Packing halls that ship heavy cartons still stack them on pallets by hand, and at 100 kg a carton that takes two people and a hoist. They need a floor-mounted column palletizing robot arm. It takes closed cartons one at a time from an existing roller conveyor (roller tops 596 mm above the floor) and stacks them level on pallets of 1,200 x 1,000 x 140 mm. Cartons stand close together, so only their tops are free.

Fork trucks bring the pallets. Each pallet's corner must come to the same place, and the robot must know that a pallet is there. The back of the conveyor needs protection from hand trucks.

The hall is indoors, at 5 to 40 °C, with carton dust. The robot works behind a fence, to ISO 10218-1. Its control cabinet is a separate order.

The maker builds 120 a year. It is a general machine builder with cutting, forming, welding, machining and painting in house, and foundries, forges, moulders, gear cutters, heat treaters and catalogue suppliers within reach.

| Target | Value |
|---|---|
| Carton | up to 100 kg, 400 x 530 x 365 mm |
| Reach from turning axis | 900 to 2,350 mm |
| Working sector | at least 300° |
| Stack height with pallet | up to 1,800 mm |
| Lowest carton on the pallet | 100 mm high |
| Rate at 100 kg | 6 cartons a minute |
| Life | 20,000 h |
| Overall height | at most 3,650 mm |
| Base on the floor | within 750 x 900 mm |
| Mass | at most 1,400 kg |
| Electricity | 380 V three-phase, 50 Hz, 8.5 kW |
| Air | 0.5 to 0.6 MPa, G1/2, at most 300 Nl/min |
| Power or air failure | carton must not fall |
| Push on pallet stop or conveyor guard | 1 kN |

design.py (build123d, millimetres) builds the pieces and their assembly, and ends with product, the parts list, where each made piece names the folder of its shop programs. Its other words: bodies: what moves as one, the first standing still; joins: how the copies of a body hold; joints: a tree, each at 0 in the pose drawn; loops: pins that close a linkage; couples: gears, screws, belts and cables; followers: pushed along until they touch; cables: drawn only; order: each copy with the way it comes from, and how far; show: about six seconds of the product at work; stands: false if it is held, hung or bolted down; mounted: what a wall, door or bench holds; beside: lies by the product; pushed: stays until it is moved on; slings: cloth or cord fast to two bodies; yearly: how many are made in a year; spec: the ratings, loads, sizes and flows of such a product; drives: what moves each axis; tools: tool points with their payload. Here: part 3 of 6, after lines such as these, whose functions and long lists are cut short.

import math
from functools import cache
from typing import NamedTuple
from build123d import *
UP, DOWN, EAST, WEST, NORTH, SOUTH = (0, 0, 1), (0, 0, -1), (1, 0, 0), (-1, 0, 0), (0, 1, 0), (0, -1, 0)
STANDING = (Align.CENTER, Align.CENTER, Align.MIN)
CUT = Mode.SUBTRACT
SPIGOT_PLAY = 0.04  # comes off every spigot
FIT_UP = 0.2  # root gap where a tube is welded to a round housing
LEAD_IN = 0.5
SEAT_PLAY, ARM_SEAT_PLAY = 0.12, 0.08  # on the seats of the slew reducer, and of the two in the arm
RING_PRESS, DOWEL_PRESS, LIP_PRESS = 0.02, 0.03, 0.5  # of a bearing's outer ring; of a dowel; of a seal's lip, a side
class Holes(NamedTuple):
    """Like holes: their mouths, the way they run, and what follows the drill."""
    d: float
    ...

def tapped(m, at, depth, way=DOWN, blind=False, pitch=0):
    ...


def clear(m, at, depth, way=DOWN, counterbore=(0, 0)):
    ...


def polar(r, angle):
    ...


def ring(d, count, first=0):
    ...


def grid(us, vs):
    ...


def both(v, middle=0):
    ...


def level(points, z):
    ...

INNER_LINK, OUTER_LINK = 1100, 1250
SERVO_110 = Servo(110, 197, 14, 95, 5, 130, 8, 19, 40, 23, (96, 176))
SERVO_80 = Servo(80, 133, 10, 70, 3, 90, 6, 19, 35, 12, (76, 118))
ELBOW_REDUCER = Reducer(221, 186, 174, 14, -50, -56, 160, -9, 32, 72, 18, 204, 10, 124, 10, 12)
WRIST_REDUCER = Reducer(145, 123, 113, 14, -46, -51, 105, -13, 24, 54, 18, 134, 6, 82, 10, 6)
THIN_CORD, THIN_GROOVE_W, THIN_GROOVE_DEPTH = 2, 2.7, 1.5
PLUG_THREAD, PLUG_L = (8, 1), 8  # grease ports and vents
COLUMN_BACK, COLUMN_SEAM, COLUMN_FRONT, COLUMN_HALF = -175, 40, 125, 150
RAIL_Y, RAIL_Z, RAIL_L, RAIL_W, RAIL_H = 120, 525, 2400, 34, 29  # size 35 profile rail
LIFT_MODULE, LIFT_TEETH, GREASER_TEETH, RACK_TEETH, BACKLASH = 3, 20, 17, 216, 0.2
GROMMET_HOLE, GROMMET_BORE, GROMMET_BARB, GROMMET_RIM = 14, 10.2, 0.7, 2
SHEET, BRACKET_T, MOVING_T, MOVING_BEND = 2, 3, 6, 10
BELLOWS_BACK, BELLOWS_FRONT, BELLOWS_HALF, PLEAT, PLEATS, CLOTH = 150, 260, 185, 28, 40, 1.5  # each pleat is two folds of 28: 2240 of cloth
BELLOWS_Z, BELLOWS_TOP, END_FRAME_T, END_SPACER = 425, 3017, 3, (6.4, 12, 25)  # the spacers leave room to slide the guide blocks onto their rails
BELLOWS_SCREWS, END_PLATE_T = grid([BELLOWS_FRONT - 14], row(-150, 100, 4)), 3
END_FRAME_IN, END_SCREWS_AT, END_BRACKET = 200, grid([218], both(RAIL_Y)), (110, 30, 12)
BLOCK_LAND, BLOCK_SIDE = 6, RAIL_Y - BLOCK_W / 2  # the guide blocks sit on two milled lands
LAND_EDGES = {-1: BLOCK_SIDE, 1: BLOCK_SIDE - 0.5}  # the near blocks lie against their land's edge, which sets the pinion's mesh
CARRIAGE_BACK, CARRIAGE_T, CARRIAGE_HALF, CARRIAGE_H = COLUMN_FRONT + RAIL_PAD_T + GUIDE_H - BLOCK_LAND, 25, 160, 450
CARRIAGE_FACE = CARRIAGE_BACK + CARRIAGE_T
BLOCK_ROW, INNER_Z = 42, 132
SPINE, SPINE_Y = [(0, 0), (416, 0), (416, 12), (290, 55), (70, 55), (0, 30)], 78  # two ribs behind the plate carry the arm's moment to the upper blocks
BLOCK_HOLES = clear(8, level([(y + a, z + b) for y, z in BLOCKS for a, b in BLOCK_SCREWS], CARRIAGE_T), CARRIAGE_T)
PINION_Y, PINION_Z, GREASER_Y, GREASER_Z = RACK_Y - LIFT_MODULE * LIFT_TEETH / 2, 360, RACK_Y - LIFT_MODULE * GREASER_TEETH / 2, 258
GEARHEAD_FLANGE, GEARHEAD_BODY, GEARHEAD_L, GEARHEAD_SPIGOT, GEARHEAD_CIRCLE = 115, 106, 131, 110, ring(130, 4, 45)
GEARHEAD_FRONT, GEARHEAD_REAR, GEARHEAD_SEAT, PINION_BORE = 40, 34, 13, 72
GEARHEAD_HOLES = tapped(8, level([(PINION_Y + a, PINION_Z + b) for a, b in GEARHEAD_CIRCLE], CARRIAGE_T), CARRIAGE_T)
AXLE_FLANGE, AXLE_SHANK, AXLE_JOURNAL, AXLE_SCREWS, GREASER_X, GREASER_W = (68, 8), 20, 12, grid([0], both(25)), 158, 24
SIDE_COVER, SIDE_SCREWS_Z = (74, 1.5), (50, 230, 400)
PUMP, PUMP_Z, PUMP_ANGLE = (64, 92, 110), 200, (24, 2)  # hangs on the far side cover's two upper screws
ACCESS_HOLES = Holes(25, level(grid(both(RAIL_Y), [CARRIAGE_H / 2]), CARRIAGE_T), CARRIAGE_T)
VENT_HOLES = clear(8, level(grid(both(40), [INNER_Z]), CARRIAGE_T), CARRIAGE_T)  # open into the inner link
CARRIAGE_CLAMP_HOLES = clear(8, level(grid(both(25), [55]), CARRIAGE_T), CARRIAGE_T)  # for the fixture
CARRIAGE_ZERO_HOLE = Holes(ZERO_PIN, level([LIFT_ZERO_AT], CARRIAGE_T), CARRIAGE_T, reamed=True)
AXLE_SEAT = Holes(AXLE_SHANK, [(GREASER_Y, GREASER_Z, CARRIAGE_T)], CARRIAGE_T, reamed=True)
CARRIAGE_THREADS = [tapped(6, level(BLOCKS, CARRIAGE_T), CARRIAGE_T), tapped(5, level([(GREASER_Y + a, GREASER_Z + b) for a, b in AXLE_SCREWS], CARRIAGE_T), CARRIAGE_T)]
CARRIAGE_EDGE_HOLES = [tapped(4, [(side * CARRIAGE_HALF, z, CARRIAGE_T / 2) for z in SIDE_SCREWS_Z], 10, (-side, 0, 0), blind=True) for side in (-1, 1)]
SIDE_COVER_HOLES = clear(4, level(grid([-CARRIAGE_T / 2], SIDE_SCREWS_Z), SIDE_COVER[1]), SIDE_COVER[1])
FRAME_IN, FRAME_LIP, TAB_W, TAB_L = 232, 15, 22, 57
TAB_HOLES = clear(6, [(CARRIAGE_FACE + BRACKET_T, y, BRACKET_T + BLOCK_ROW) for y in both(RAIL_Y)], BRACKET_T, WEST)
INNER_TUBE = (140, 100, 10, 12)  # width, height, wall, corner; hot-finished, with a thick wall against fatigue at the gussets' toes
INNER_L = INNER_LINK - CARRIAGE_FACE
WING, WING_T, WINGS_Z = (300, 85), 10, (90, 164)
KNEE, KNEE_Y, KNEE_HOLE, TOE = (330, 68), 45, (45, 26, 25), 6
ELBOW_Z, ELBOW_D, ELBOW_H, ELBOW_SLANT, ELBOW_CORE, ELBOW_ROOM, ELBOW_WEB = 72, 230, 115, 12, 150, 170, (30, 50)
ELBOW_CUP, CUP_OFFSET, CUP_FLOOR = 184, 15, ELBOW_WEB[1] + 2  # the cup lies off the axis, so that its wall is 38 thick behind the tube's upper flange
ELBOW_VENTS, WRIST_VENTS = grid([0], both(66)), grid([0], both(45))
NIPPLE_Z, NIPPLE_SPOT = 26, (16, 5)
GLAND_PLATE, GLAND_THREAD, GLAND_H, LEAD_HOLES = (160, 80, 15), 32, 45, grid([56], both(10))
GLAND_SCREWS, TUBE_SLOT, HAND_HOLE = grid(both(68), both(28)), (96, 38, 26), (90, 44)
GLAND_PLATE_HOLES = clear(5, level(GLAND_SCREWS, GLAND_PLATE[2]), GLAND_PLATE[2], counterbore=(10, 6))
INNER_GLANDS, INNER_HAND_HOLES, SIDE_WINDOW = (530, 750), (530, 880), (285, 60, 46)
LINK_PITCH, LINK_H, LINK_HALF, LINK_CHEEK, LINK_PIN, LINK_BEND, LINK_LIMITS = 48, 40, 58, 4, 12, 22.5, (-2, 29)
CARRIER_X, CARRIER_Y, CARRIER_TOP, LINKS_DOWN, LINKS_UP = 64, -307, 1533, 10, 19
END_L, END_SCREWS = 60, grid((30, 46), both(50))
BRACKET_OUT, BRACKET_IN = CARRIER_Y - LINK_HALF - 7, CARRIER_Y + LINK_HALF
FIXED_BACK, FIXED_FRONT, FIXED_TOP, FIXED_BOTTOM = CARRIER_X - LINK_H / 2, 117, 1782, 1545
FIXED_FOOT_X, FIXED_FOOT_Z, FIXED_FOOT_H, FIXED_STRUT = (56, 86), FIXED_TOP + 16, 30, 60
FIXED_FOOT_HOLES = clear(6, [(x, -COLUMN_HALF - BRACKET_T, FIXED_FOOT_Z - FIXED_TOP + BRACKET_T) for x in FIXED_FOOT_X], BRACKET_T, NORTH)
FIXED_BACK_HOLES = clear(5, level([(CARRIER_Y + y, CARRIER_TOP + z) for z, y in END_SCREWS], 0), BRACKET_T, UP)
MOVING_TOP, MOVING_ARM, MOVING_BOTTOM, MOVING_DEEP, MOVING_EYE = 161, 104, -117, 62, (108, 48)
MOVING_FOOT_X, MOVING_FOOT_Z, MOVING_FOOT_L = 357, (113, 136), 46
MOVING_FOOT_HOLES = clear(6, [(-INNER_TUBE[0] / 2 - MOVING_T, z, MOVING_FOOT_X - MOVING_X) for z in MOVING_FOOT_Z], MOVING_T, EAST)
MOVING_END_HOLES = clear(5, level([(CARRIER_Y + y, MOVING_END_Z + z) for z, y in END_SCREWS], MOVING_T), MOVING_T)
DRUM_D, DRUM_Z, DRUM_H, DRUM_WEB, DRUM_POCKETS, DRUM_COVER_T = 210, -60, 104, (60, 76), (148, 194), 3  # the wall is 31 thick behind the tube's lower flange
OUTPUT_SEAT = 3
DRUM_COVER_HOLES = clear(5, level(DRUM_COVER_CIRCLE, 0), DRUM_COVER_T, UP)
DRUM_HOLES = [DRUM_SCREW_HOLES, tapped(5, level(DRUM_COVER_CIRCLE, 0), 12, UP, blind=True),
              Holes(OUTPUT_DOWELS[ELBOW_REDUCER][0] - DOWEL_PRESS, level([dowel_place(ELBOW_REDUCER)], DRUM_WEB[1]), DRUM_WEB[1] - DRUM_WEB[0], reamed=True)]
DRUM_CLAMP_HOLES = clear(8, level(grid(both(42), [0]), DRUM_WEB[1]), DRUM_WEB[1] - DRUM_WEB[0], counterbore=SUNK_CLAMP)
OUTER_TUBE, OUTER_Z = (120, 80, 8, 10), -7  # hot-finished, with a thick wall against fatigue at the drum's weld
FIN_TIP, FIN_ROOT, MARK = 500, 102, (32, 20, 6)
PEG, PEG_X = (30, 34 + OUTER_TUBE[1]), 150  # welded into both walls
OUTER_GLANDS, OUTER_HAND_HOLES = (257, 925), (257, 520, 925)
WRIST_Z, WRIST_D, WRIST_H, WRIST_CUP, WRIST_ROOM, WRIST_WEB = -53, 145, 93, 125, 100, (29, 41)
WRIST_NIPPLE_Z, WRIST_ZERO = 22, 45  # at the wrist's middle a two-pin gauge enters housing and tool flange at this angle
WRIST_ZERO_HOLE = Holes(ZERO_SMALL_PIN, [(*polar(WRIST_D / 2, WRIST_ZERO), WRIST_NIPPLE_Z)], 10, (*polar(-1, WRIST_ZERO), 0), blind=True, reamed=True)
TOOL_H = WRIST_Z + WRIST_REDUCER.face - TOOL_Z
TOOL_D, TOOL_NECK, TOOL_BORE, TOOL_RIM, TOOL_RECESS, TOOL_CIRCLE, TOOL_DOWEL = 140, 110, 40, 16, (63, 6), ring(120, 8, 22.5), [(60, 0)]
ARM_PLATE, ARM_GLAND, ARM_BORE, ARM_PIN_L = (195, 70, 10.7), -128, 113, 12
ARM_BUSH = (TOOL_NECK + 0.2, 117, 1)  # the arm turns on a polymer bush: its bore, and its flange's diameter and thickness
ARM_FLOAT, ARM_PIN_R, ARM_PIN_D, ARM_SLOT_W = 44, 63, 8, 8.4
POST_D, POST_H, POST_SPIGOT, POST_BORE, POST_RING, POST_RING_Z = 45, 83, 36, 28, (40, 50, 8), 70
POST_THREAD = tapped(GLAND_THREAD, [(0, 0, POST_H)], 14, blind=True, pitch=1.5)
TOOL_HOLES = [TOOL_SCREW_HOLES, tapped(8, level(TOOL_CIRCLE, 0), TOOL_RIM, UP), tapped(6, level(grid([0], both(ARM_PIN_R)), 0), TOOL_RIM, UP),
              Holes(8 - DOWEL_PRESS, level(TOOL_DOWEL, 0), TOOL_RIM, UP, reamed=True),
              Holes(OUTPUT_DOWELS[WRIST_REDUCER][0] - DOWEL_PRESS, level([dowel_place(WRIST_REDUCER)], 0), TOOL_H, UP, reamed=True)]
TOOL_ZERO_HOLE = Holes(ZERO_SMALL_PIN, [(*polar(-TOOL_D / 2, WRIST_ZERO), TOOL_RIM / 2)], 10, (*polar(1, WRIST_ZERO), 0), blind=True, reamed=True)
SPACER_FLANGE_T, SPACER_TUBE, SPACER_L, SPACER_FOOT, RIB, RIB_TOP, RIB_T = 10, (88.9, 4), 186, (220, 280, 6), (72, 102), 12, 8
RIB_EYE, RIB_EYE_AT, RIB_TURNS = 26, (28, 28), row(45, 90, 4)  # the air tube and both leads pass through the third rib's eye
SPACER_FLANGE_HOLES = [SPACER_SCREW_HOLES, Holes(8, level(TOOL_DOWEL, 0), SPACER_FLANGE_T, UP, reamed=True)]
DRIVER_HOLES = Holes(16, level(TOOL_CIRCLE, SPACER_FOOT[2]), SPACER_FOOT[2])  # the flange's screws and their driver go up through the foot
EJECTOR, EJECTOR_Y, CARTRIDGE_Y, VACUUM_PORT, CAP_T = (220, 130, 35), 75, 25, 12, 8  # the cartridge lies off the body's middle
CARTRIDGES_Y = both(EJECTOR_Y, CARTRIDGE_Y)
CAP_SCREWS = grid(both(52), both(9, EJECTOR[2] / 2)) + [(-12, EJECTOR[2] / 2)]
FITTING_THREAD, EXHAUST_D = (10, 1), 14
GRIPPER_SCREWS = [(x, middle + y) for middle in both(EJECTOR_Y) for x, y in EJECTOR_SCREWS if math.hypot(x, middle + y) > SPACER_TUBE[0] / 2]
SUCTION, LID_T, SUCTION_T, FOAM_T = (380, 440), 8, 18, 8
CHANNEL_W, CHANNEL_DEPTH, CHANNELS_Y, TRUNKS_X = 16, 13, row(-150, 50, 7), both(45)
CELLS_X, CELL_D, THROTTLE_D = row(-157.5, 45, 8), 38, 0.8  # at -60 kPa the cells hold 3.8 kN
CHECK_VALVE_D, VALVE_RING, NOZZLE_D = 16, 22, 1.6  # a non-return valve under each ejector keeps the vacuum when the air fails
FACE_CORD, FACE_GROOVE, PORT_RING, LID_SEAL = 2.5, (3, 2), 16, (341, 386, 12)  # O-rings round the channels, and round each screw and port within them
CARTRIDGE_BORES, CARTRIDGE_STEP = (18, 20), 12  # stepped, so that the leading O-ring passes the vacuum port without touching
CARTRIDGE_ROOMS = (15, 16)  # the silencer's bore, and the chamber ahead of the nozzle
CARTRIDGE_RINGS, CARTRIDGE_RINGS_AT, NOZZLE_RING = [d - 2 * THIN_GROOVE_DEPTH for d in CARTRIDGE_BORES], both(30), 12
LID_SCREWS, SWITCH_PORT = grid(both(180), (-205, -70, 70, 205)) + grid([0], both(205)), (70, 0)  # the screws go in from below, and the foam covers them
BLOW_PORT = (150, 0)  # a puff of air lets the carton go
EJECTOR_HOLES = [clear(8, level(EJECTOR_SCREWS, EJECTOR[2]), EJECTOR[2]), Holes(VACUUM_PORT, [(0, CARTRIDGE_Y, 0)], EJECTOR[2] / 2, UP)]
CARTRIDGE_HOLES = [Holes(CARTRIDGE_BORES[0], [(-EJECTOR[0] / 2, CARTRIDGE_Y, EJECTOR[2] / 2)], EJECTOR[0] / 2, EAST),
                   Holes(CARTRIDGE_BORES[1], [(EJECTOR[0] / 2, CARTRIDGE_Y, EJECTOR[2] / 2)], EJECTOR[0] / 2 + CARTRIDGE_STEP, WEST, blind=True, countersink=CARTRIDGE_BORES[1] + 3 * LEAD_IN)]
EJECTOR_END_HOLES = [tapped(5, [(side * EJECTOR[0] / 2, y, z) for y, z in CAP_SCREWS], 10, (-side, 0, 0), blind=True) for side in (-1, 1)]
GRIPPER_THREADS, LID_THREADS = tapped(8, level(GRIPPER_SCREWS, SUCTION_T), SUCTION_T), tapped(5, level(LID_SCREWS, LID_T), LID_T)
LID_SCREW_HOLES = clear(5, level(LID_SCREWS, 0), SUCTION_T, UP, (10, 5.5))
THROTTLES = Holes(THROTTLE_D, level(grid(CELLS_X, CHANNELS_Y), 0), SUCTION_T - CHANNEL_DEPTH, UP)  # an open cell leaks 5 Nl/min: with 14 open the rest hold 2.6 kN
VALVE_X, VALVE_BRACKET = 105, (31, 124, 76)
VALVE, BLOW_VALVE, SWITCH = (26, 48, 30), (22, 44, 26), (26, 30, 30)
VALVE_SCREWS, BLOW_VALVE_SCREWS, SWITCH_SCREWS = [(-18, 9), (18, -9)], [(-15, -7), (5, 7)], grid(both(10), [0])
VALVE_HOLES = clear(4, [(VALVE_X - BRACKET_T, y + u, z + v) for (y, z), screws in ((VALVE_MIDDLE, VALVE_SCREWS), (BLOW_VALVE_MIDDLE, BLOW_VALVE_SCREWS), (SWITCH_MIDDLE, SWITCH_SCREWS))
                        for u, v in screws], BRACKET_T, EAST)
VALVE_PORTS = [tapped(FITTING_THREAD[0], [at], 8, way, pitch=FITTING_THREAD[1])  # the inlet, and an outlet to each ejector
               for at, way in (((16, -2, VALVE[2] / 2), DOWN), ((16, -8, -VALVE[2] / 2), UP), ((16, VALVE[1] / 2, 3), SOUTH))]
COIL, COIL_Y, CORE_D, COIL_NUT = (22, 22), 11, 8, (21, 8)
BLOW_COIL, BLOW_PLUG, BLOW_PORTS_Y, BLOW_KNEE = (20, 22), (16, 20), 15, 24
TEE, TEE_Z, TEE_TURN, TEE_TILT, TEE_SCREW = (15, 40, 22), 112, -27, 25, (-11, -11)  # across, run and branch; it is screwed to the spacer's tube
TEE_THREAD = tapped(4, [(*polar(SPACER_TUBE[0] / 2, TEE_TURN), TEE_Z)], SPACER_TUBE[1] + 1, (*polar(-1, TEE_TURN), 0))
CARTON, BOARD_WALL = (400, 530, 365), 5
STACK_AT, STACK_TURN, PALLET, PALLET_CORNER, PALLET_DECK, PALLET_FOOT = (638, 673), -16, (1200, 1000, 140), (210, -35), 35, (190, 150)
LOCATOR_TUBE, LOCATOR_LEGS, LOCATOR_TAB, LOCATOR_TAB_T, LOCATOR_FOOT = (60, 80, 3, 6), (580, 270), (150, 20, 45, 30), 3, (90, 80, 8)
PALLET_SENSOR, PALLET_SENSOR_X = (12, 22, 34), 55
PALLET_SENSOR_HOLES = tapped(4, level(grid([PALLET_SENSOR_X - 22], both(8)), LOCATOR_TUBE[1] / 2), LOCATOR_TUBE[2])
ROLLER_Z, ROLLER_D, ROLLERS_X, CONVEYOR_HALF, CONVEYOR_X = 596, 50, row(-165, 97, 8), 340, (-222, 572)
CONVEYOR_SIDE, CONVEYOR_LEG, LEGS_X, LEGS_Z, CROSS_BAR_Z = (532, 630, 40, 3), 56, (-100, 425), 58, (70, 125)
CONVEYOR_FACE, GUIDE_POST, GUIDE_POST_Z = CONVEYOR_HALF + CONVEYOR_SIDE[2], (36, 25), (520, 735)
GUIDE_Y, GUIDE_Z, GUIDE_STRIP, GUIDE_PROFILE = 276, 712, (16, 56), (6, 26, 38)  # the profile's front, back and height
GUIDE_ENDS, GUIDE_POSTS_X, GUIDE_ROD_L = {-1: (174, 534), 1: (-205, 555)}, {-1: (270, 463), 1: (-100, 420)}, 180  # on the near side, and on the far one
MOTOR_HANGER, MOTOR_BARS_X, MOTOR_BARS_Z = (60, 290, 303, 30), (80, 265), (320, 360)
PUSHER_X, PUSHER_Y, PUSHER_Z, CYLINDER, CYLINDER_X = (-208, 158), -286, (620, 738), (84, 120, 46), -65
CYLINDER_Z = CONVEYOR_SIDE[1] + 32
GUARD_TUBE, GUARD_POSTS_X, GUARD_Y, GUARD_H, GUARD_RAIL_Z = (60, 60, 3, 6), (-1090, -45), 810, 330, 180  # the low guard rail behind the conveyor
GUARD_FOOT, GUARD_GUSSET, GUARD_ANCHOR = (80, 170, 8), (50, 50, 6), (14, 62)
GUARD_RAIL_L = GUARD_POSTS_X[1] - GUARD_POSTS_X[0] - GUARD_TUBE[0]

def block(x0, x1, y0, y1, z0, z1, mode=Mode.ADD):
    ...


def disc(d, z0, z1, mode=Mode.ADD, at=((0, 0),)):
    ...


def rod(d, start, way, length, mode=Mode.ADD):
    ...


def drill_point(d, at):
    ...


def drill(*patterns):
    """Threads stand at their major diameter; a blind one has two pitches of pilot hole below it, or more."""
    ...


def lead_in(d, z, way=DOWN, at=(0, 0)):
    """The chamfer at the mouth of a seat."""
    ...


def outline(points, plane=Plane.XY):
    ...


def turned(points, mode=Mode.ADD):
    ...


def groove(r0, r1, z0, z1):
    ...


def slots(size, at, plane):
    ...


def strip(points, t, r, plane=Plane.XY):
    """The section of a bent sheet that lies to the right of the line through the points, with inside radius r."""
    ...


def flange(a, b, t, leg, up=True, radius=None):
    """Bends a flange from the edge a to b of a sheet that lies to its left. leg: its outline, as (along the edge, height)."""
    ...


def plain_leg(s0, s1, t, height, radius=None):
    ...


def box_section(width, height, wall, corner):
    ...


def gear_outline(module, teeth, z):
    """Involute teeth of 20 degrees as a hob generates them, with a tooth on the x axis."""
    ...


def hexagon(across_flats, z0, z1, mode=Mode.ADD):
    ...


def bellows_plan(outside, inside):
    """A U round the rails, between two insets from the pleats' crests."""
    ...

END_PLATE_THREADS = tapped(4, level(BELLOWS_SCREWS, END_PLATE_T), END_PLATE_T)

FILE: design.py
@cache
def make_bellows_end():
    with BuildPart() as part:
        extrude(outline(bellows_plan(0, PLEAT + CLOTH)), END_PLATE_T, dir=UP)
        drill(END_PLATE_THREADS)
    return part.part


@cache
def make_bellows(length, open_pleats, open_pitch):
    """The pleats hang open from the top, and lie closer at the bottom; the further one is drawn out."""
    closed = (length - 2 * CLOTH - open_pleats * open_pitch) / (PLEATS - open_pleats)
    z, lines = CLOTH, [(PLEAT, CLOTH)]
    for pitch in [closed] * (PLEATS - open_pleats) + [open_pitch] * open_pleats:
        lines += [(0, z + pitch / 2), (math.sqrt(PLEAT ** 2 - (pitch / 2) ** 2), z + pitch)]
        z += pitch
    folds = [Wire.make_polygon(level(bellows_plan(inset, inset + CLOTH), z)) for inset, z in lines]
    with BuildPart() as part:
        add(Solid.make_loft(folds, ruled=True))
        for z in (0, length - CLOTH):
            extrude(outline(bellows_plan(0, PLEAT + CLOTH), Plane.XY.offset(z)), CLOTH)
    return part.part


END_FRAME_HOLES = clear(6, level(END_SCREWS_AT, END_FRAME_T), END_FRAME_T)
BELLOWS_HOLES = clear(4, level(BELLOWS_SCREWS, END_FRAME_T), END_FRAME_T)


@cache
def make_end_frame():
    with BuildPart() as part:
        block(BELLOWS_BACK, BELLOWS_FRONT, *both(BELLOWS_HALF), 0, END_FRAME_T)
        block(BELLOWS_BACK, END_FRAME_IN, *both(CARRIAGE_HALF), 0, END_FRAME_T, CUT)
        drill(END_FRAME_HOLES, BELLOWS_HOLES)
    return part.part


@cache
def make_carriage_frame():
    """Carries a bellows under it; its two tabs are screwed to the carriage's face."""
    t = BRACKET_T
    half, front, heel = BELLOWS_HALF + 1, BELLOWS_FRONT - 1, CARRIAGE_FACE + 2 * t
    with BuildPart() as part:
        block(BELLOWS_BACK, front, -half, half, 0, t)
        block(BELLOWS_BACK, FRAME_IN, *both(CARRIAGE_HALF + 3), 0, t, CUT)
        flange((front, -half), (front, half), t, plain_leg(0, 2 * half, t, FRAME_LIP))
        for y in both(RAIL_Y):
            block(heel, FRAME_IN, *both(TAB_W / 2, y), 0, t)
            flange((heel, y + TAB_W / 2), (heel, y - TAB_W / 2), t, plain_leg(0, TAB_W, t, TAB_L))
        drill(TAB_HOLES, BELLOWS_HOLES)
    return part.part


# Carriage and inner link

@cache
def make_carriage_plate():
    with BuildPart() as part:
        block(*both(CARRIAGE_HALF), 0, CARRIAGE_H, 0, CARRIAGE_T)
        disc(PINION_BORE, 0, CARRIAGE_T, CUT, [(PINION_Y, PINION_Z)])
        disc(GEARHEAD_SPIGOT, CARRIAGE_T - GEARHEAD_SEAT, CARRIAGE_T, CUT, [(PINION_Y, PINION_Z)])
        lead_in(GEARHEAD_SPIGOT, CARRIAGE_T, at=(PINION_Y, PINION_Z))
        for side, edge in LAND_EDGES.items():
            block(side * edge, side * CARRIAGE_HALF, 0, CARRIAGE_H, 0, BLOCK_LAND, CUT)
        drill(BLOCK_HOLES, GEARHEAD_HOLES, ACCESS_HOLES, VENT_HOLES, CARRIAGE_CLAMP_HOLES, CARRIAGE_ZERO_HOLE, AXLE_SEAT, *CARRIAGE_THREADS, *CARRIAGE_EDGE_HOLES)
    return part.part


@cache
def make_carriage_rib():
    with BuildPart() as part:
        extrude(outline(SPINE), WING_T)
    return part.part


@cache
def make_side_cover():
    with BuildPart() as part:
        block(-SIDE_COVER[0], 0, 2, CARRIAGE_H - 2, 0, SIDE_COVER[1])
        drill(SIDE_COVER_HOLES)
    return part.part


AXLE_HOLES = clear(5, level(AXLE_SCREWS, AXLE_FLANGE[1]), AXLE_FLANGE[1])
AXLE_END = GREASER_X - 0.2 - CARRIAGE_FACE
AXLE_THREAD = tapped(6, [(0, 0, AXLE_END)], 16, UP)


@cache
def make_greaser_axle():
    """Flanged axle of the lubricating pinion, with its grease elbow."""
    with BuildPart() as part:
        disc(AXLE_FLANGE[0], 0, AXLE_FLANGE[1])
        disc(AXLE_SHANK - SPIGOT_PLAY, AXLE_END + GREASER_W + 0.4, 0)
        disc(AXLE_JOURNAL - 0.1, AXLE_END, 0)
        hexagon(24, AXLE_FLANGE[1], 18)
        disc(16, 18, 52)
        rod(14, (0, 0, 42), EAST, 26)
        drill(AXLE_HOLES, AXLE_THREAD)
    return part.part


PUMP_HOLES = clear(4, [(-CARRIAGE_T / 2, PUMP_ANGLE[1], z) for z in SIDE_SCREWS_Z[1:]], PUMP_ANGLE[1], SOUTH)
PUMP_OUTLET = (-PUMP_ANGLE[0] + 10, PUMP[1] / 3, GREASER_Z)


@cache
def make_grease_pump():
    """Feeds the lubricating pinion; sold with its mounting angle."""
    (deep, wide, high), (leg, t) = PUMP, PUMP_ANGLE
    with BuildPart() as part:
        block(-leg - deep, -leg, t, t + wide, PUMP_Z, PUMP_Z + high)
        fillet(part.edges().filter_by(Axis.Z).group_by(Axis.Y)[-1], 20)
        block(-leg - deep, 0, 0, t, PUMP_Z, SIDE_SCREWS_Z[-1] + 10)
        rod(10, PUMP_OUTLET, WEST, 12)
        drill(PUMP_HOLES)
    return part.part


@cache
def make_greaser_pinion():
    with BuildPart() as part:
        extrude(gear_outline(LIFT_MODULE, GREASER_TEETH, 0), GREASER_W, dir=UP)
        disc(AXLE_JOURNAL, 0, GREASER_W, CUT)
    return part.part


def gland_threads(tube, places, start=0):
    return tapped(5, level([(x - start + a, b) for x in places for a, b in GLAND_SCREWS], tube[1] / 2), tube[2])


def tube_openings(tube, glands, hand_holes, start=0):
    """Cable slots under the gland plates, and hand holes underneath."""
    top, bottom = Plane.XY.offset(tube[1] / 2 - tube[2]), Plane.XY.offset(-tube[1] / 2)
    extrude(slots(TUBE_SLOT[:2], [(x - start + TUBE_SLOT[2], 0) for x in glands], top), tube[2], mode=CUT)
    extrude(slots(HAND_HOLE, [(x - start, 0) for x in hand_holes], bottom), tube[2], mode=CUT)


INNER_TUBE_HOLES = [gland_threads(INNER_TUBE, INNER_GLANDS, CARRIAGE_FACE),
                    tapped(6, [(MOVING_FOOT_X - CARRIAGE_FACE, -INNER_TUBE[0] / 2, z - INNER_Z) for z in MOVING_FOOT_Z], INNER_TUBE[2], NORTH)]


@cache
def make_inner_tube():
    with BuildPart() as part:
        extrude(box_section(*INNER_TUBE), INNER_L)
        disc(ELBOW_D + 2 * FIT_UP, -INNER_TUBE[1], INNER_TUBE[1], CUT, [(INNER_L, 0)])
        tube_openings(INNER_TUBE, INNER_GLANDS, INNER_HAND_HOLES, CARRIAGE_FACE)
        extrude(slots(SIDE_WINDOW[1:], [(SIDE_WINDOW[0] - CARRIAGE_FACE, 0)], Plane.XZ.offset(INNER_TUBE[0] / 2 - INNER_TUBE[2])), INNER_TUBE[2], mode=CUT)
        drill(*INNER_TUBE_HOLES)
    return part.part


@cache
def make_wing_gusset():
    with BuildPart() as part:
        extrude(outline([(0, 0), (WING[0], 0), (WING[0], TOE / 2), (TOE, WING[1]), (0, WING[1])]), WING_T)
    return part.part


@cache
def make_knee_gusset():
    with BuildPart() as part:
        extrude(outline([(0, 0), (KNEE[0], 0), (KNEE[0], TOE), (2 * TOE, KNEE[1]), (0, KNEE[1])]), WING_T)
        disc(KNEE_HOLE[2], 0, WING_T, CUT, [KNEE_HOLE[:2]])
    return part.part


def housing_section(unit, servo, outside, high, cup, room, web, stock=0):
    """The motor's seat and O-ring in the web, the reducer's seat below. stock: what stays on both seats and the underside until the link is welded."""
    seat, r, ring_z = (unit.body + ARM_SEAT_PLAY) / 2, servo.spigot / 2, web[1] - THIN_GROOVE_DEPTH
    mouth = [(seat - stock, -stock)] if stock else [(seat, LEAD_IN), (seat + LEAD_IN, 0)]
    return [(r + THIN_GROOVE_W, web[1]), (r + THIN_GROOVE_W, ring_z), (r + LEAD_IN, ring_z), (r - stock, ring_z - LEAD_IN - stock), (r - stock, web[0]), (room / 2, web[0]),
            (room / 2, unit.top + 1), (seat - stock, unit.top + 1), *mouth, (outside / 2, -stock), (outside / 2, high), (cup / 2, high), (cup / 2, web[1])]


def housing_holes(unit, servo, outside, room, web, nipple_z, vents, motor_thread):
    """For the case's screws, the motor's screws, the grease nipple and the vent plugs. No screw's hole breaks into the gear room."""
    return [tapped(unit.case_screw, level(ring(unit.case_circle, 16, 11.25), 0), 2.25 * unit.case_screw, UP, blind=True),
            tapped(servo.screw, level(ring(servo.circle, 4, 45), web[1]), motor_thread, blind=True),
            tapped(6, [(0, NIPPLE_SPOT[1] - outside / 2, nipple_z)], (outside - room) / 2 - NIPPLE_SPOT[1] + 1, NORTH),
            tapped(PLUG_THREAD[0], level(vents, web[1]), web[1] - web[0], pitch=PLUG_THREAD[1])]


ELBOW_HOUSING_HOLES = housing_holes(ELBOW_REDUCER, SERVO_110, ELBOW_D, ELBOW_ROOM, ELBOW_WEB, NIPPLE_Z, ELBOW_VENTS, 13)
WRIST_HOUSING_HOLES = housing_holes(WRIST_REDUCER, SERVO_80, WRIST_D, WRIST_ROOM, WRIST_WEB, WRIST_NIPPLE_Z, WRIST_VENTS, 7.5)
ELBOW_HOUSING = (ELBOW_REDUCER, SERVO_110, ELBOW_D, ELBOW_H, ELBOW_CORE, ELBOW_ROOM, ELBOW_WEB)
WRIST_HOUSING = (WRIST_REDUCER, SERVO_80, WRIST_D, WRIST_H, WRIST_CUP, WRIST_ROOM, WRIST_WEB)
ELBOW_RIM = Plane((-ELBOW_D / 2, 0, ELBOW_H), x_dir=(polar(1, -ELBOW_SLANT)[0], 0, polar(1, -ELBOW_SLANT)[1]),
                  z_dir=(polar(1, 90 - ELBOW_SLANT)[0], 0, polar(1, 90 - ELBOW_SLANT)[1]))


@cache
def make_elbow_housing():
    with BuildPart() as part:
        turned(housing_section(*ELBOW_HOUSING))
        disc(ELBOW_CUP, CUP_FLOOR, ELBOW_H, CUT, [(CUP_OFFSET, 0)])
        split(bisect_by=ELBOW_RIM, keep=Keep.BOTTOM)
        rod(NIPPLE_SPOT[0], (0, -ELBOW_D / 2, NIPPLE_Z), NORTH, NIPPLE_SPOT[1], CUT)
        drill(*ELBOW_HOUSING_HOLES)
    return part.part


@cache
def make_grease_nipple():
    """DIN 71412 A, M6."""
    with BuildPart() as part:
        disc(6, -6, 0)
        hexagon(7, 0, 3)
        turned([(0, 3), (2, 3), (2, 5), (3.2, 6.5), (2, 9), (0, 9)])
    return part.part


GLAND_HOLE = tapped(GLAND_THREAD, [(0, 0, GLAND_PLATE[2])], GLAND_PLATE[2], pitch=1.5)
GLAND_LEAD_HOLES = Holes(GROMMET_HOLE, level(LEAD_HOLES, GLAND_PLATE[2]), GLAND_PLATE[2])


@cache
def make_gland_plate():
    with BuildPart() as part:
        Box(*GLAND_PLATE, align=STANDING)
        drill(GLAND_HOLE, GLAND_LEAD_HOLES, GLAND_PLATE_HOLES)
    return part.part


# Cable carrier: a link runs along x from its fork to its tongue, and bends toward +z

def link_cheeks(x, fork, toward):
    out = LINK_HALF - (0 if fork else LINK_CHEEK + 0.2)
    for side in (-1, 1):
        start = (x, side * out, 0)
        rod(LINK_H, start, (0, -side, 0), LINK_CHEEK - 0.1)
        block(x, toward, side * out, side * (out - LINK_CHEEK + 0.1), *both(LINK_H / 2))
        rod(LINK_PIN + (0 if fork else 0.3), start, (0, -side, 0), LINK_CHEEK, CUT)


def link_body(x0, x1, wall):
    block(x0, x1, *both(LINK_HALF), *both(LINK_H / 2))
    block(x0, x1, *both(LINK_HALF - wall), *both(LINK_H / 2 - LINK_CHEEK), CUT)


@cache
def make_carrier_link():
    neck, inside = LINK_H / 2 + 0.5, LINK_HALF - 2 * LINK_CHEEK - 0.5
    with BuildPart() as part:
        link_body(neck, LINK_PITCH - neck, 2 * LINK_CHEEK + 0.1)
        link_cheeks(0, True, neck)
        link_cheeks(LINK_PITCH, False, LINK_PITCH - neck)
        for limit, z in zip(LINK_LIMITS, (-LINK_H / 2, LINK_H / 2 - LINK_CHEEK)):  # the crossbars meet at the ends of the range
            short = LINK_H / 2 * math.tan(math.radians(abs(limit) / 2)) + 0.02
            block(short, LINK_PITCH - short, *both(inside), z, z + LINK_CHEEK)
    return part.part


def end_threads(fork):
    return tapped(5, level([(x if fork else -x, y) for x, y in END_SCREWS], -LINK_H / 2), 16, UP)


@cache
def make_carrier_end(fork):
    way, neck = (1 if fork else -1), LINK_H / 2 + 0.5
    with BuildPart() as part:
        link_body(way * neck, way * END_L, 13)
        link_cheeks(0, fork, way * neck)
        drill(end_threads(fork))
    return part.part


@cache
def make_carrier_pin():
    with BuildPart() as part:
        Cylinder(LINK_PIN / 2 + RING_PRESS, 2 * LINK_CHEEK + 0.5, align=STANDING)
    return part.part

@cache
def make_fixed_bracket():
    """Its top is the sheet's base; front and outer side are bent down, the foot up."""
    t = BRACKET_T
    front, out, foot = FIXED_FRONT - 2 * t, BRACKET_OUT + 2 * t, -COLUMN_HALF - 2 * t
    arm, wide, lap = foot - out - 4, front - FIXED_BACK, t - 0.3
    with BuildPart() as part:
        block(FIXED_BACK, front, out, foot - 4, 0, t)
        block(FIXED_BACK, COLUMN_FRONT - 27, foot - 4, foot, 0, t)
        flange((front, out), (front, foot - 4), t, [(-lap, 2 * t), (arm, 2 * t), (arm, 70), (128, 70), (108, 92), (108, 114), (-lap, 114)], up=False)
        flange((FIXED_BACK, out), (front, out), t, [(0, 2 * t), (wide + lap, 2 * t), (wide + lap, 114), (28, FIXED_TOP - FIXED_BOTTOM), (0, FIXED_TOP - FIXED_BOTTOM)], up=False)
        flange((COLUMN_FRONT - 27, foot), (FIXED_BACK, foot), t, plain_leg(0, COLUMN_FRONT - 27 - FIXED_BACK, t, FIXED_FOOT_H))
        block(front, FIXED_FRONT, *both(36, CARRIER_Y), -92, -56, CUT)
        drill(FIXED_FOOT_HOLES)
    return part.part


@cache
def make_fixed_bracket_back():
    """Its strut bears on the column and stiffens the bracket's foot"""
    inner, strut = BRACKET_IN + 4, FIXED_TOP - FIXED_STRUT
    with BuildPart() as part:
        extrude(outline([(BRACKET_OUT, FIXED_BOTTOM), (inner, FIXED_BOTTOM), (inner, strut), (-COLUMN_HALF, strut), (-COLUMN_HALF, FIXED_TOP - BRACKET_T + FIXED_FOOT_H),
                         (-COLUMN_HALF - FIXED_FOOT_H, FIXED_TOP), (BRACKET_OUT, FIXED_TOP)]), BRACKET_T)
        drill(FIXED_BACK_HOLES)
    return part.part


@cache
def make_moving_bracket():
    """Its front is the sheet's base; top and outer side are bent back, the foot forward."""
    t, r = MOVING_T, MOVING_BEND
    out, top, foot = CARRIER_Y - LINK_HALF - 1, MOVING_TOP - t - r, -INNER_TUBE[0] / 2 - t - r
    high, lap = top - MOVING_BOTTOM, r - 0.3
    with BuildPart() as part:
        extrude(outline([(out, MOVING_BOTTOM), (BRACKET_IN + 2, MOVING_BOTTOM), (BRACKET_IN + 2, MOVING_ARM - 14), (BRACKET_IN + 16, MOVING_ARM),
                         (foot, MOVING_ARM), (foot, top), (out, top)]), t)
        flange((out, top), (out, MOVING_BOTTOM), t, [(-lap, t + r), (high, t + r), (high, 40), (75, MOVING_DEEP), (-lap, MOVING_DEEP)], False, r)
        flange((foot - 4, top), (out, top), t, plain_leg(0, foot - 4 - out + lap, t, MOVING_DEEP, r), False, r)
        flange((foot, MOVING_ARM), (foot, top), t, plain_leg(0, top - MOVING_ARM, t, MOVING_FOOT_L, r), radius=r)
        disc(MOVING_EYE[1], 0, t, CUT, [(CARRIER_Y, MOVING_EYE[0])])
        with Locations(*grid((CARRIER_Y - 32, CARRIER_Y - 7, CARRIER_Y + 18), [-30])):
            Box(t, 18, t, align=STANDING, mode=CUT)
        drill(MOVING_FOOT_HOLES, MOVING_END_HOLES)
    return part.part


# Outer link

DRUM_SEAT, DRUM_BORE = ELBOW_REDUCER.output + ARM_SEAT_PLAY, 50


def drum_section(stock=0):
    """stock: what stays on the seat until the link is welded."""
    low, high, seat, bore = [d / 2 for d in (*DRUM_POCKETS, DRUM_SEAT, DRUM_BORE)]
    floor, shoulder = DRUM_WEB[1] + stock, DRUM_WEB[1] + OUTPUT_SEAT
    mouth = [(seat - stock, shoulder)] if stock else [(seat + LEAD_IN, shoulder), (seat, shoulder - LEAD_IN)]
    return [(low, 0), (DRUM_D / 2, 0), (DRUM_D / 2, DRUM_H), (high, DRUM_H), (high, shoulder), *mouth, (seat - stock, floor), (bore, floor), (bore, DRUM_WEB[0]), (low, DRUM_WEB[0])]


@cache
def make_drum():
    with BuildPart() as part:
        turned(drum_section())
        drill(*DRUM_HOLES, DRUM_CLAMP_HOLES)
    return part.part


@cache
def make_drum_cover():
    with BuildPart() as part:
        disc(DRUM_D, 0, DRUM_COVER_T)
        drill(DRUM_COVER_HOLES)
    return part.part


OUTER_TUBE_HOLES = [gland_threads(OUTER_TUBE, OUTER_GLANDS)]


@cache
def make_outer_tube():
    with BuildPart() as part:
        extrude(box_section(*OUTER_TUBE), OUTER_LINK)
        disc(DRUM_D + 2 * FIT_UP, -OUTER_TUBE[1], OUTER_TUBE[1], CUT)
        disc(WRIST_D + 2 * FIT_UP, -OUTER_TUBE[1], OUTER_TUBE[1], CUT, [(OUTER_LINK, 0)])
        disc(PEG[0] + 2 * FIT_UP, -OUTER_TUBE[1], OUTER_TUBE[1], CUT, [(PEG_X, 0)])
        tube_openings(OUTER_TUBE, OUTER_GLANDS, OUTER_HAND_HOLES)
        drill(*OUTER_TUBE_HOLES)
    return part.part


@cache
def make_fin_gusset():
    side = OUTER_TUBE[0] / 2
    with BuildPart() as part:
        extrude(outline([(40, side), (FIN_TIP, side), (FIN_TIP, side + TOE / 2), (40, FIN_ROOT)]), WING_T)
        disc(DRUM_D + 2 * FIT_UP, 0, WING_T, CUT)
    return part.part


@cache
def make_stop_peg():
    with BuildPart() as part:
        disc(PEG[0], 0, PEG[1])
    return part.part


@cache
def make_wrist_housing():
    with BuildPart() as part:
        turned(housing_section(*WRIST_HOUSING))
        rod(NIPPLE_SPOT[0], (0, -WRIST_D / 2, WRIST_NIPPLE_Z), NORTH, NIPPLE_SPOT[1], CUT)
        drill(*WRIST_HOUSING_HOLES, WRIST_ZERO_HOLE)
    return part.part


# Tool flange and gripper

@cache
def make_tool_flange():
    recess, seat, top = TOOL_RECESS[0] / 2, (WRIST_REDUCER.output + ARM_SEAT_PLAY) / 2, TOOL_H + OUTPUT_SEAT
    with BuildPart() as part:
        turned([(TOOL_BORE / 2, TOOL_RECESS[1]), (recess, TOOL_RECESS[1]), (recess, LEAD_IN), (recess + LEAD_IN, 0), (TOOL_D / 2, 0), (TOOL_D / 2, TOOL_RIM), (TOOL_NECK / 2, TOOL_RIM),
                (TOOL_NECK / 2, top), (seat + LEAD_IN, top), (seat, top - LEAD_IN), (seat, TOOL_H), (TOOL_BORE / 2, TOOL_H)])
        drill(*TOOL_HOLES, TOOL_ZERO_HOLE)
    return part.part


def post_section():
    bore, spigot, r, foot = POST_BORE / 2, (POST_SPIGOT + 2 * RING_PRESS) / 2, POST_D / 2, 1 - ARM_PLATE[2]
    return [(bore + 1, foot), (spigot - LEAD_IN, foot), (spigot, foot + LEAD_IN), (spigot, 0), (r, 0), (r, POST_H), (bore, POST_H), (bore, foot + 1)]


@cache
def make_conduit_post():
    """Lifts the conduit's gland beside the outer link, and takes the push that turns the arm."""
    with BuildPart() as part:
        turned(post_section())
        groove(POST_RING[0] / 2, POST_D, POST_RING_Z, POST_RING_Z + POST_RING[2])
        drill(POST_THREAD)
    return part.part


def arm_plan():
    with BuildSketch() as sketch:
        Circle(TOOL_D / 2)
        Rectangle(*ARM_PLATE[:2], align=(Align.MAX, Align.CENTER))
        fillet([v for v in sketch.vertices() if -TOOL_D / 2 < v.X < 0], 12)
    return sketch.sketch


def arm_slots():
    with BuildSketch() as sketch:
        for middle in both(90):
            SlotArc(Edge.make_three_point_arc(*[polar(ARM_PIN_R, middle + a) for a in (-ARM_FLOAT, 0, ARM_FLOAT)]), ARM_SLOT_W)
    return sketch.sketch


@cache
def make_conduit_arm():
    """Turns on the tool flange's neck, as far as its two slots let it."""
    with BuildPart() as part:
        extrude(arm_plan(), ARM_PLATE[2])
        disc(ARM_BORE, 0, ARM_PLATE[2], CUT)
        extrude(arm_slots(), ARM_PLATE[2], dir=UP, mode=CUT)
        disc(POST_SPIGOT, 0, ARM_PLATE[2], CUT, [(ARM_GLAND, 0)])
    return part.part


@cache
def make_arm_bush():
    bore, collar, t = ARM_BUSH
    with BuildPart() as part:
        disc(collar, -t, 0)
        disc(ARM_BORE + 2 * RING_PRESS, 0, ARM_PLATE[2] - 1)
        disc(bore, -t, ARM_PLATE[2], CUT)
    return part.part


@cache
def make_spacer_flange():
    pilot, top = (TOOL_RECESS[0] - SPIGOT_PLAY) / 2, SPACER_FLANGE_T + TOOL_RECESS[1] - 1
    with BuildPart() as part:
        turned([(TOOL_BORE / 2, 0), (TOOL_D / 2, 0), (TOOL_D / 2, SPACER_FLANGE_T), (pilot, SPACER_FLANGE_T), (pilot, top - LEAD_IN), (pilot - LEAD_IN, top), (TOOL_BORE / 2, top)])
        drill(*SPACER_FLANGE_HOLES)
    return part.part


@cache
def make_spacer_tube():
    with BuildPart() as part:
        disc(SPACER_TUBE[0], 0, SPACER_L)
        disc(SPACER_TUBE[0] - 2 * SPACER_TUBE[1], 0, SPACER_L, CUT)
        drill(TEE_THREAD)
    return part.part


SPACER_FOOT_HOLES = clear(8, level(GRIPPER_SCREWS, SPACER_FOOT[2]), SPACER_FOOT[2])


@cache
def make_spacer_foot():
    with BuildPart() as part:
        with BuildSketch():
            RectangleRounded(*SPACER_FOOT[:2], 8)
        extrude(amount=SPACER_FOOT[2])
        drill(SPACER_FOOT_HOLES, DRIVER_HOLES)
    return part.part


@cache
def make_spacer_rib():
    with BuildPart() as part:
        extrude(outline([(0, 0), (RIB[0], 0), (RIB[0], TOE), (RIB_TOP, RIB[1]), (0, RIB[1])]), RIB_T)
        disc(RIB_EYE, 0, RIB_T, CUT, [RIB_EYE_AT])
    return part.part


@cache
def make_ejector_body():
    with BuildPart() as part:
        Box(*EJECTOR, align=STANDING)
        drill(*CARTRIDGE_HOLES, *EJECTOR_HOLES, *EJECTOR_END_HOLES)
        drill_point(CARTRIDGE_BORES[1], Plane((-CARTRIDGE_STEP, CARTRIDGE_Y, EJECTOR[2] / 2), z_dir=WEST))
    return part.part


INLET_CAP_HOLES = {"screw holes": clear(5, level(CAP_SCREWS, CAP_T), CAP_T),
                   "air inlet": tapped(FITTING_THREAD[0], [(CARTRIDGE_Y, EJECTOR[2] / 2, CAP_T)], CAP_T, pitch=FITTING_THREAD[1])}
EXHAUST_CAP_HOLES = {"screw holes": clear(5, [(-y, z, CAP_T) for y, z in CAP_SCREWS], CAP_T), "exhaust": Holes(EXHAUST_D, [(-CARTRIDGE_Y, EJECTOR[2] / 2, CAP_T)], CAP_T)}


@cache
def make_ejector_cap(inlet):
    with BuildPart() as part:
        block(*both(EJECTOR[1] / 2), 0, EJECTOR[2], 0, CAP_T)
        drill(*(INLET_CAP_HOLES if inlet else EXHAUST_CAP_HOLES).values())
    return part.part


@cache
def make_cartridge():
    """Three-stage ejector cartridge with its silencer; it draws through the waist"""
    (nose, r), half = [d / 2 - 0.1 for d in CARTRIDGE_BORES], EJECTOR[0] / 2
    silencer, chamber = [d / 2 for d in CARTRIDGE_ROOMS]
    with BuildPart() as part:
        turned([(silencer, -half), (nose, -half), (nose, -20), (r - 3, -20), (r - 3, 20), (r, 20), (r, half), (4.5, half), (4.5, half - 4), (chamber, half - 4), (chamber, 45),
                (NOZZLE_D / 2, 30), (3, 20), (4, -40), (silencer, -50)])
        rod(6, (-r, 0, 0), EAST, 2 * r, CUT)
        for bore, z in zip(CARTRIDGE_RINGS, CARTRIDGE_RINGS_AT):
            groove(bore / 2, r + 1, *both(THIN_GROOVE_W / 2, z))
        groove(*both(THIN_GROOVE_W / 2, (NOZZLE_RING + THIN_CORD) / 2), half - THIN_GROOVE_DEPTH, half + 1)
    return part.part


@cache
def make_check_valve():
    """Opens upward, toward the ejector. Its flap and strainer are left out"""
    r = CHECK_VALVE_D / 2 + RING_PRESS
    with BuildPart() as part:
        turned([(r - LEAD_IN, 0), (r, LEAD_IN), (r, LID_T), (r - 2, LID_T), (r - 2, 4), (r - 3.5, 4), (r - 3.5, 0)])
    return part.part


LID_PORTS = tapped(FITTING_THREAD[0], level([SWITCH_PORT, BLOW_PORT], LID_T), LID_T, pitch=FITTING_THREAD[1])
SUCTION_LID_HOLES = {"ejector holes": clear(8, level(GRIPPER_SCREWS, LID_T), LID_T),
                     "vacuum ports": Holes(CHECK_VALVE_D, level(grid([0], CARTRIDGES_Y), LID_T), LID_T, reamed=True)}


def ring_grooves(bore, at, top):
    with BuildSketch(Plane.XY.offset(top)) as sketch:
        with Locations(*at):
            Circle((bore + FACE_CORD + FACE_GROOVE[0]) / 2)
            Circle((bore + FACE_CORD - FACE_GROOVE[0]) / 2, mode=CUT)
    return sketch.sketch


def lid_seal_line(grown=0):
    with BuildSketch() as sketch:
        RectangleRounded(LID_SEAL[0] + 2 * grown, LID_SEAL[1] + 2 * grown, LID_SEAL[2] + grown)
    return sketch.sketch


@cache
def make_lid_seal():
    line = lid_seal_line().wire()
    with BuildPart() as part:
        with BuildSketch(Plane(line @ 0, z_dir=line % 0)):
            Circle(FACE_CORD / 2)
        sweep(path=line)
    return part.part


@cache
def make_suction_lid():
    with BuildPart() as part:
        Box(*SUCTION, LID_T, align=STANDING)
        extrude(ring_grooves(VALVE_RING, grid([0], CARTRIDGES_Y), LID_T), -FACE_GROOVE[1], mode=CUT)
        drill(*SUCTION_LID_HOLES.values(), LID_PORTS, LID_THREADS)
    return part.part


CHANNEL_L, TRUNK_L = CELLS_X[-1] - CELLS_X[0] + CHANNEL_W, CHANNELS_Y[-1] - CHANNELS_Y[0]


@cache
def make_suction_plate():
    floor = Plane.XY.offset(SUCTION_T - CHANNEL_DEPTH)
    with BuildPart() as part:
        Box(*SUCTION, SUCTION_T, align=STANDING)
        extrude(slots((CHANNEL_L, CHANNEL_W), grid([0], CHANNELS_Y), floor), CHANNEL_DEPTH, mode=CUT)
        for x in TRUNKS_X:
            block(*both(CHANNEL_W / 2, x), *both(TRUNK_L / 2), SUCTION_T - CHANNEL_DEPTH, SUCTION_T, CUT)
        extrude(Pos(0, 0, SUCTION_T) * (lid_seal_line(FACE_GROOVE[0] / 2) - lid_seal_line(-FACE_GROOVE[0] / 2)), FACE_GROOVE[1], dir=DOWN, mode=CUT)
        extrude(ring_grooves(PORT_RING, GRIPPER_SCREWS, SUCTION_T), -FACE_GROOVE[1], mode=CUT)
        drill(GRIPPER_THREADS, LID_SCREW_HOLES, THROTTLES)
    return part.part


@cache
def make_foam_pad():
    with BuildPart() as part:
        Box(*SUCTION, FOAM_T, align=STANDING)
        disc(CELL_D, 0, FOAM_T, CUT, grid(CELLS_X, CHANNELS_Y))
    return part.part


VALVE_FOOT_SCREWS = [p for p in GRIPPER_SCREWS if p[0] > 0 and abs(p[1]) < EJECTOR_Y]


@cache
def make_valve_bracket():
    (deep, wide, high), t = VALVE_BRACKET, BRACKET_T
    heel = VALVE_X - 2 * t
    with BuildPart() as part:
        block(VALVE_X - deep, heel, *both(wide / 2), 0, t)
        flange((heel, -wide / 2), (heel, wide / 2), t, plain_leg(0, wide, t, high))
        drill(clear(8, level(VALVE_FOOT_SCREWS, t), t), VALVE_HOLES)
    return part.part


def back_threads(screws):
    return tapped(4, [(0, y, z) for y, z in screws], 9, EAST)


@cache
def make_valve():
    """Feeds both ejectors, and is open without current. Its coil slips over the core tube; its inside is left out"""
    deep, length, high = VALVE
    with BuildPart() as part:
        block(0, deep, *both(length / 2), *both(high / 2))
        chamfer(part.edges().filter_by(Axis.Y).group_by(Axis.X)[-1], 2)
        rod(CORE_D, (deep, COIL_Y, 0), EAST, COIL[1] + COIL_NUT[1] - 2)
        rod(8, (deep, -COIL_Y, 0), EAST, 3)  # manual override
        drill(back_threads(VALVE_SCREWS), *VALVE_PORTS)
    return part.part


@cache
def make_valve_coil():
    """With the gland of its lead toward -x."""
    d, length = COIL
    with BuildPart() as part:
        disc(d, 0, length)
        block(-d / 2 - 4, 0, *both(7), 3, length - 3)
        rod(9, (-d / 2 - 4, 0, length / 2), WEST, 7)
        disc(CORE_D + 0.1, 0, length, CUT)
    return part.part


@cache
def make_coil_nut():
    d, high = COIL_NUT
    with BuildPart() as part:
        disc(d, 0, high)
        chamfer(part.edges().group_by(Axis.Z)[-1], 1.5)
        disc(2, 0, high, CUT, ring(d + 0.5, 16))
        disc(CORE_D, 0, high - 2, CUT)
    return part.part


@cache
def make_blow_valve():
    """Shut without current; its coil is at the -y end, and its push-in ports are above and in front. Its inside is left out"""
    (deep, length, high), (side, long) = BLOW_VALVE, BLOW_COIL
    with BuildPart() as part:
        block(0, deep, *both(length / 2), *both(high / 2))
        chamfer(part.edges().filter_by(Axis.Y).group_by(Axis.X)[-1], 2)
        block(*both(side / 2, deep / 2), -length / 2 - long, -length / 2, *both(side / 2))
        disc(10, high / 2, BLOW_KNEE, at=[(deep / 2, BLOW_PORTS_Y)])
        rod(12, (0, BLOW_PORTS_Y, BLOW_KNEE), EAST, deep - 4)
        rod(12, (deep, BLOW_PORTS_Y, 0), EAST, 9)
        drill(back_threads(BLOW_VALVE_SCREWS))
    return part.part


@cache
def make_valve_plug():
    """Takes the valves' lead at its end, and hands two cores on to the other coil."""
    side, long = BLOW_PLUG
    with BuildPart() as part:
        Box(side, side, long, align=STANDING)
        fillet(part.edges().filter_by(Axis.Z), 2)
        disc(10, long, long + 6)
    return part.part


@cache
def make_vacuum_switch():
    """Its lead leaves toward -y, and its push-in port faces +y."""
    deep, wide, high = SWITCH
    with BuildPart() as part:
        block(0, deep, *both(wide / 2), *both(high / 2))
        fillet(part.edges().filter_by(Axis.X), 2)
        block(deep - 1, deep, *both(wide / 2 - 3), -6, high / 2 - 3, CUT)
        for y in (-8, 0, 8):
            rod(4, (deep, y, -10), EAST, 1)
        rod(8, (deep / 2, wide / 2, 4), NORTH, 4)
        drill(back_threads(SWITCH_SCREWS))
    return part.part


@cache
def make_switch_display():
    deep, wide, high = SWITCH
    with BuildPart() as part:
        block(deep - 1, deep, *both(wide / 2 - 3), -6, high / 2 - 3)
    return part.part


TEE_HOLE = clear(4, [(*TEE_SCREW, TEE[0] / 2)], TEE[0])


@cache
def make_tee():
    """Push-in tee: the supply runs through along x, and the branch leaves toward -y."""
    d, run, branch = TEE
    with BuildPart() as part:
        rod(d, (-run / 2, 0, 0), EAST, run)
        rod(d - 3, (0, 0, 0), SOUTH, branch)
        block(TEE_SCREW[0], 0, TEE_SCREW[1], 0, *both(2))
        disc(9, *both(d / 2), at=[TEE_SCREW])
        rod(d - 4.9, (-run / 2, 0, 0), EAST, run, CUT)
        rod(6.1, (0, 0, 0), SOUTH, branch, CUT)
        drill(TEE_HOLE)
    return part.part


@cache
def make_fitting(tube):
    """Push-in fitting; its thread is sealed as sold."""
    with BuildPart() as part:
        disc(FITTING_THREAD[0], -7, 0)
        hexagon(14, 0, 6)
        disc(14, 6, 22)
        disc(0.75 * tube, -7, 22, CUT)
        disc(tube + 0.1, 6, 22, CUT)
    return part.part


ELBOW_FITTING, FITTING_SWIVELS = (14, 22), (-62, 15)  # its knee's height and its arm's length; both lean toward the valve


@cache
def make_elbow_fitting(tube):
    """Swivelling push-in elbow; its tube leaves toward +y."""
    knee, arm = ELBOW_FITTING
    with BuildPart() as part:
        disc(FITTING_THREAD[0], -7, 0)
        hexagon(14, 0, 6)
        disc(12, 6, knee)
        rod(14, (0, -7, knee), NORTH, arm + 7)
        disc(0.75 * tube, -7, knee, CUT)
        rod(tube + 0.1, (0, -4, knee), NORTH, arm + 4, CUT)
    return part.part


# What the robot works on and with

@cache
def make_carton():
    with BuildPart() as part:
        Box(*CARTON, align=STANDING)
        with Locations((0, 0, BOARD_WALL)):
            Box(*[size - 2 * BOARD_WALL for size in CARTON], align=STANDING, mode=CUT)
    return part.part


@cache
def make_pallet():
    """Nine-footed plastic pallet."""
    length, width, high = PALLET
    with BuildPart() as part:
        with BuildSketch(Plane.XY.offset(high - PALLET_DECK)):
            RectangleRounded(length, width, 30)
        extrude(amount=PALLET_DECK)
        with BuildSketch(Plane.XY.offset(high - PALLET_DECK)):
            with GridLocations((length - PALLET_FOOT[0]) / 2, (width - PALLET_FOOT[1]) / 2, 3, 3):
                RectangleRounded(*PALLET_FOOT, 30)
        extrude(amount=PALLET_DECK - high)
    return part.part


@cache
def make_locator_tube(length, with_sensor=False):
    with BuildPart() as part:
        extrude(box_section(*LOCATOR_TUBE), length)
        if with_sensor:
            drill(PALLET_SENSOR_HOLES)
    return part.part


SENSOR_FOOT_T = 1.5
SENSOR_FOOT_HOLES = clear(4, [(x, y, SENSOR_FOOT_T) for x, y, _ in PALLET_SENSOR_HOLES.at], SENSOR_FOOT_T)


@cache
def make_pallet_sensor():
    """Photoelectric switch on the angle that is sold with it; it looks toward +y, at the pallet's deck."""
    thick, deep, high = PALLET_SENSOR
    back = PALLET_SENSOR_X - thick
    with BuildPart() as part:
        block(back - 18, back, *both(14), 0, SENSOR_FOOT_T)
        block(back - SENSOR_FOOT_T, back, *both(14), 0, high + 18)
        block(back, PALLET_SENSOR_X, *both(deep / 2), 18, high + 18)
        drill(SENSOR_FOOT_HOLES)
    return part.part


@cache
def make_locator_cap():
    width, height, wall, _ = LOCATOR_TUBE
    with BuildPart() as part:
        block(0, wall, *both(width / 2 - 2), 0, height - 4)
        rod(4, (0, 0, 8), EAST, wall, CUT)  # vents the tube while it is welded and baked
    return part.part


@cache
def make_locator_tab():
    length, upright, flare, angle = LOCATOR_TAB
    with BuildPart() as part:
        extrude(strip([(0, 0), (0, upright), (polar(flare, 90 - angle)[0], upright + polar(flare, 90 - angle)[1])], LOCATOR_TAB_T, LOCATOR_TAB_T), length)
    return part.part


@cache
def make_locator_foot():
    length, width, t = LOCATOR_FOOT
    with BuildPart() as part:
        block(0, length, *both(width / 2), 0, t)
        fillet(part.edges().filter_by(Axis.Z).group_by(Axis.X)[-1], 20)
        extrude(slots((44, 14), [(length / 2 + 5, 0)], Plane.XY), t, mode=CUT)
    return part.part


GUARD_VENT = Holes(6, [(GUARD_RAIL_L / 2, 0, -GUARD_TUBE[1] / 2)], GUARD_TUBE[2], UP)  # vents and drains the rail


@cache
def make_guard_tube(length, vented=False):
    with BuildPart() as part:
        extrude(box_section(*GUARD_TUBE), length)
        if vented:
            drill(GUARD_VENT)
    return part.part


@cache
def make_guard_foot():
    with BuildPart() as part:
        with BuildSketch():
            RectangleRounded(*GUARD_FOOT[:2], 5)
            with Locations((0, 0), *grid([0], both(GUARD_ANCHOR[1]))):  # the middle hole vents the post
                Circle(GUARD_ANCHOR[0] / 2, mode=CUT)
        extrude(amount=GUARD_FOOT[2])
    return part.part


@cache
def make_guard_gusset():
    long, high, t = GUARD_GUSSET
    with BuildPart() as part:
        extrude(outline([(0, 0), (long, 0), (long, TOE), (TOE, high), (0, high)]), t)
    return part.part


@cache
def make_guard_cap():
    width, height, wall, corner = GUARD_TUBE
    with BuildPart() as part:
        with BuildSketch():
            RectangleRounded(width - wall, height - wall, corner - wall / 2)
        extrude(amount=wall)
    return part.part


@cache
def make_conveyor_frame():
    (low, high, lip, t), (wide, thick), (first, last, bottom, deep) = CONVEYOR_SIDE, GUIDE_POST, MOTOR_HANGER
    leg, half, face = CONVEYOR_LEG / 2, CONVEYOR_HALF, CONVEYOR_FACE
    with BuildPart() as part:
        for side in (-1, 1):
            block(*CONVEYOR_X, side * half, side * face, low, high)
            block(*CONVEYOR_X, side * (half + t), side * (face - t), low + t, high - t, CUT)
            block(*CONVEYOR_X, side * (half + t), side * face, low + 15, high - 15, CUT)
            block(CONVEYOR_X[0], CONVEYOR_X[0] + t, side * half, side * face, low, high)
            for x in LEGS_X:
                block(x - leg, x + leg, side * (face - 2 * leg), side * face, LEGS_Z, low)
            for x in GUIDE_POSTS_X[side]:
                block(*both(wide / 2, x), side * face, side * (face + thick), *GUIDE_POST_Z)
                rod(12, (x, side * face, GUIDE_Z), (0, side, 0), thick, CUT)
            block(first, last, side * (face - deep), side * face, bottom, low)
        block(first + 40, last - 40, face - deep, face, MOTOR_BARS_Z[1] + 70, low, CUT)
        for x in LEGS_X:
            block(x - leg, x + leg, *both(half), *CROSS_BAR_Z)
        block(*LEGS_X, *both(leg), *CROSS_BAR_Z)
        for x in MOTOR_BARS_X:
            block(*both(20, x), *both(face - deep), *MOTOR_BARS_Z)
        block(*both(CYLINDER[0] / 2 + 6, CYLINDER_X), -face, PUSHER_Y - 16, high, CYLINDER_Z)
        block(*both(CYLINDER[0] / 2, CYLINDER_X), -face, PUSHER_Y - 16, high, CYLINDER_Z - 6, CUT)
    return part.part


@cache
def make_conveyor_roller():
    with BuildPart() as part:
        rod(ROLLER_D, (0, 6 - CONVEYOR_HALF, 0), NORTH, 2 * CONVEYOR_HALF - 66)
        rod(12, (0, -CONVEYOR_HALF, 0), NORTH, 2 * CONVEYOR_HALF)
    return part.part
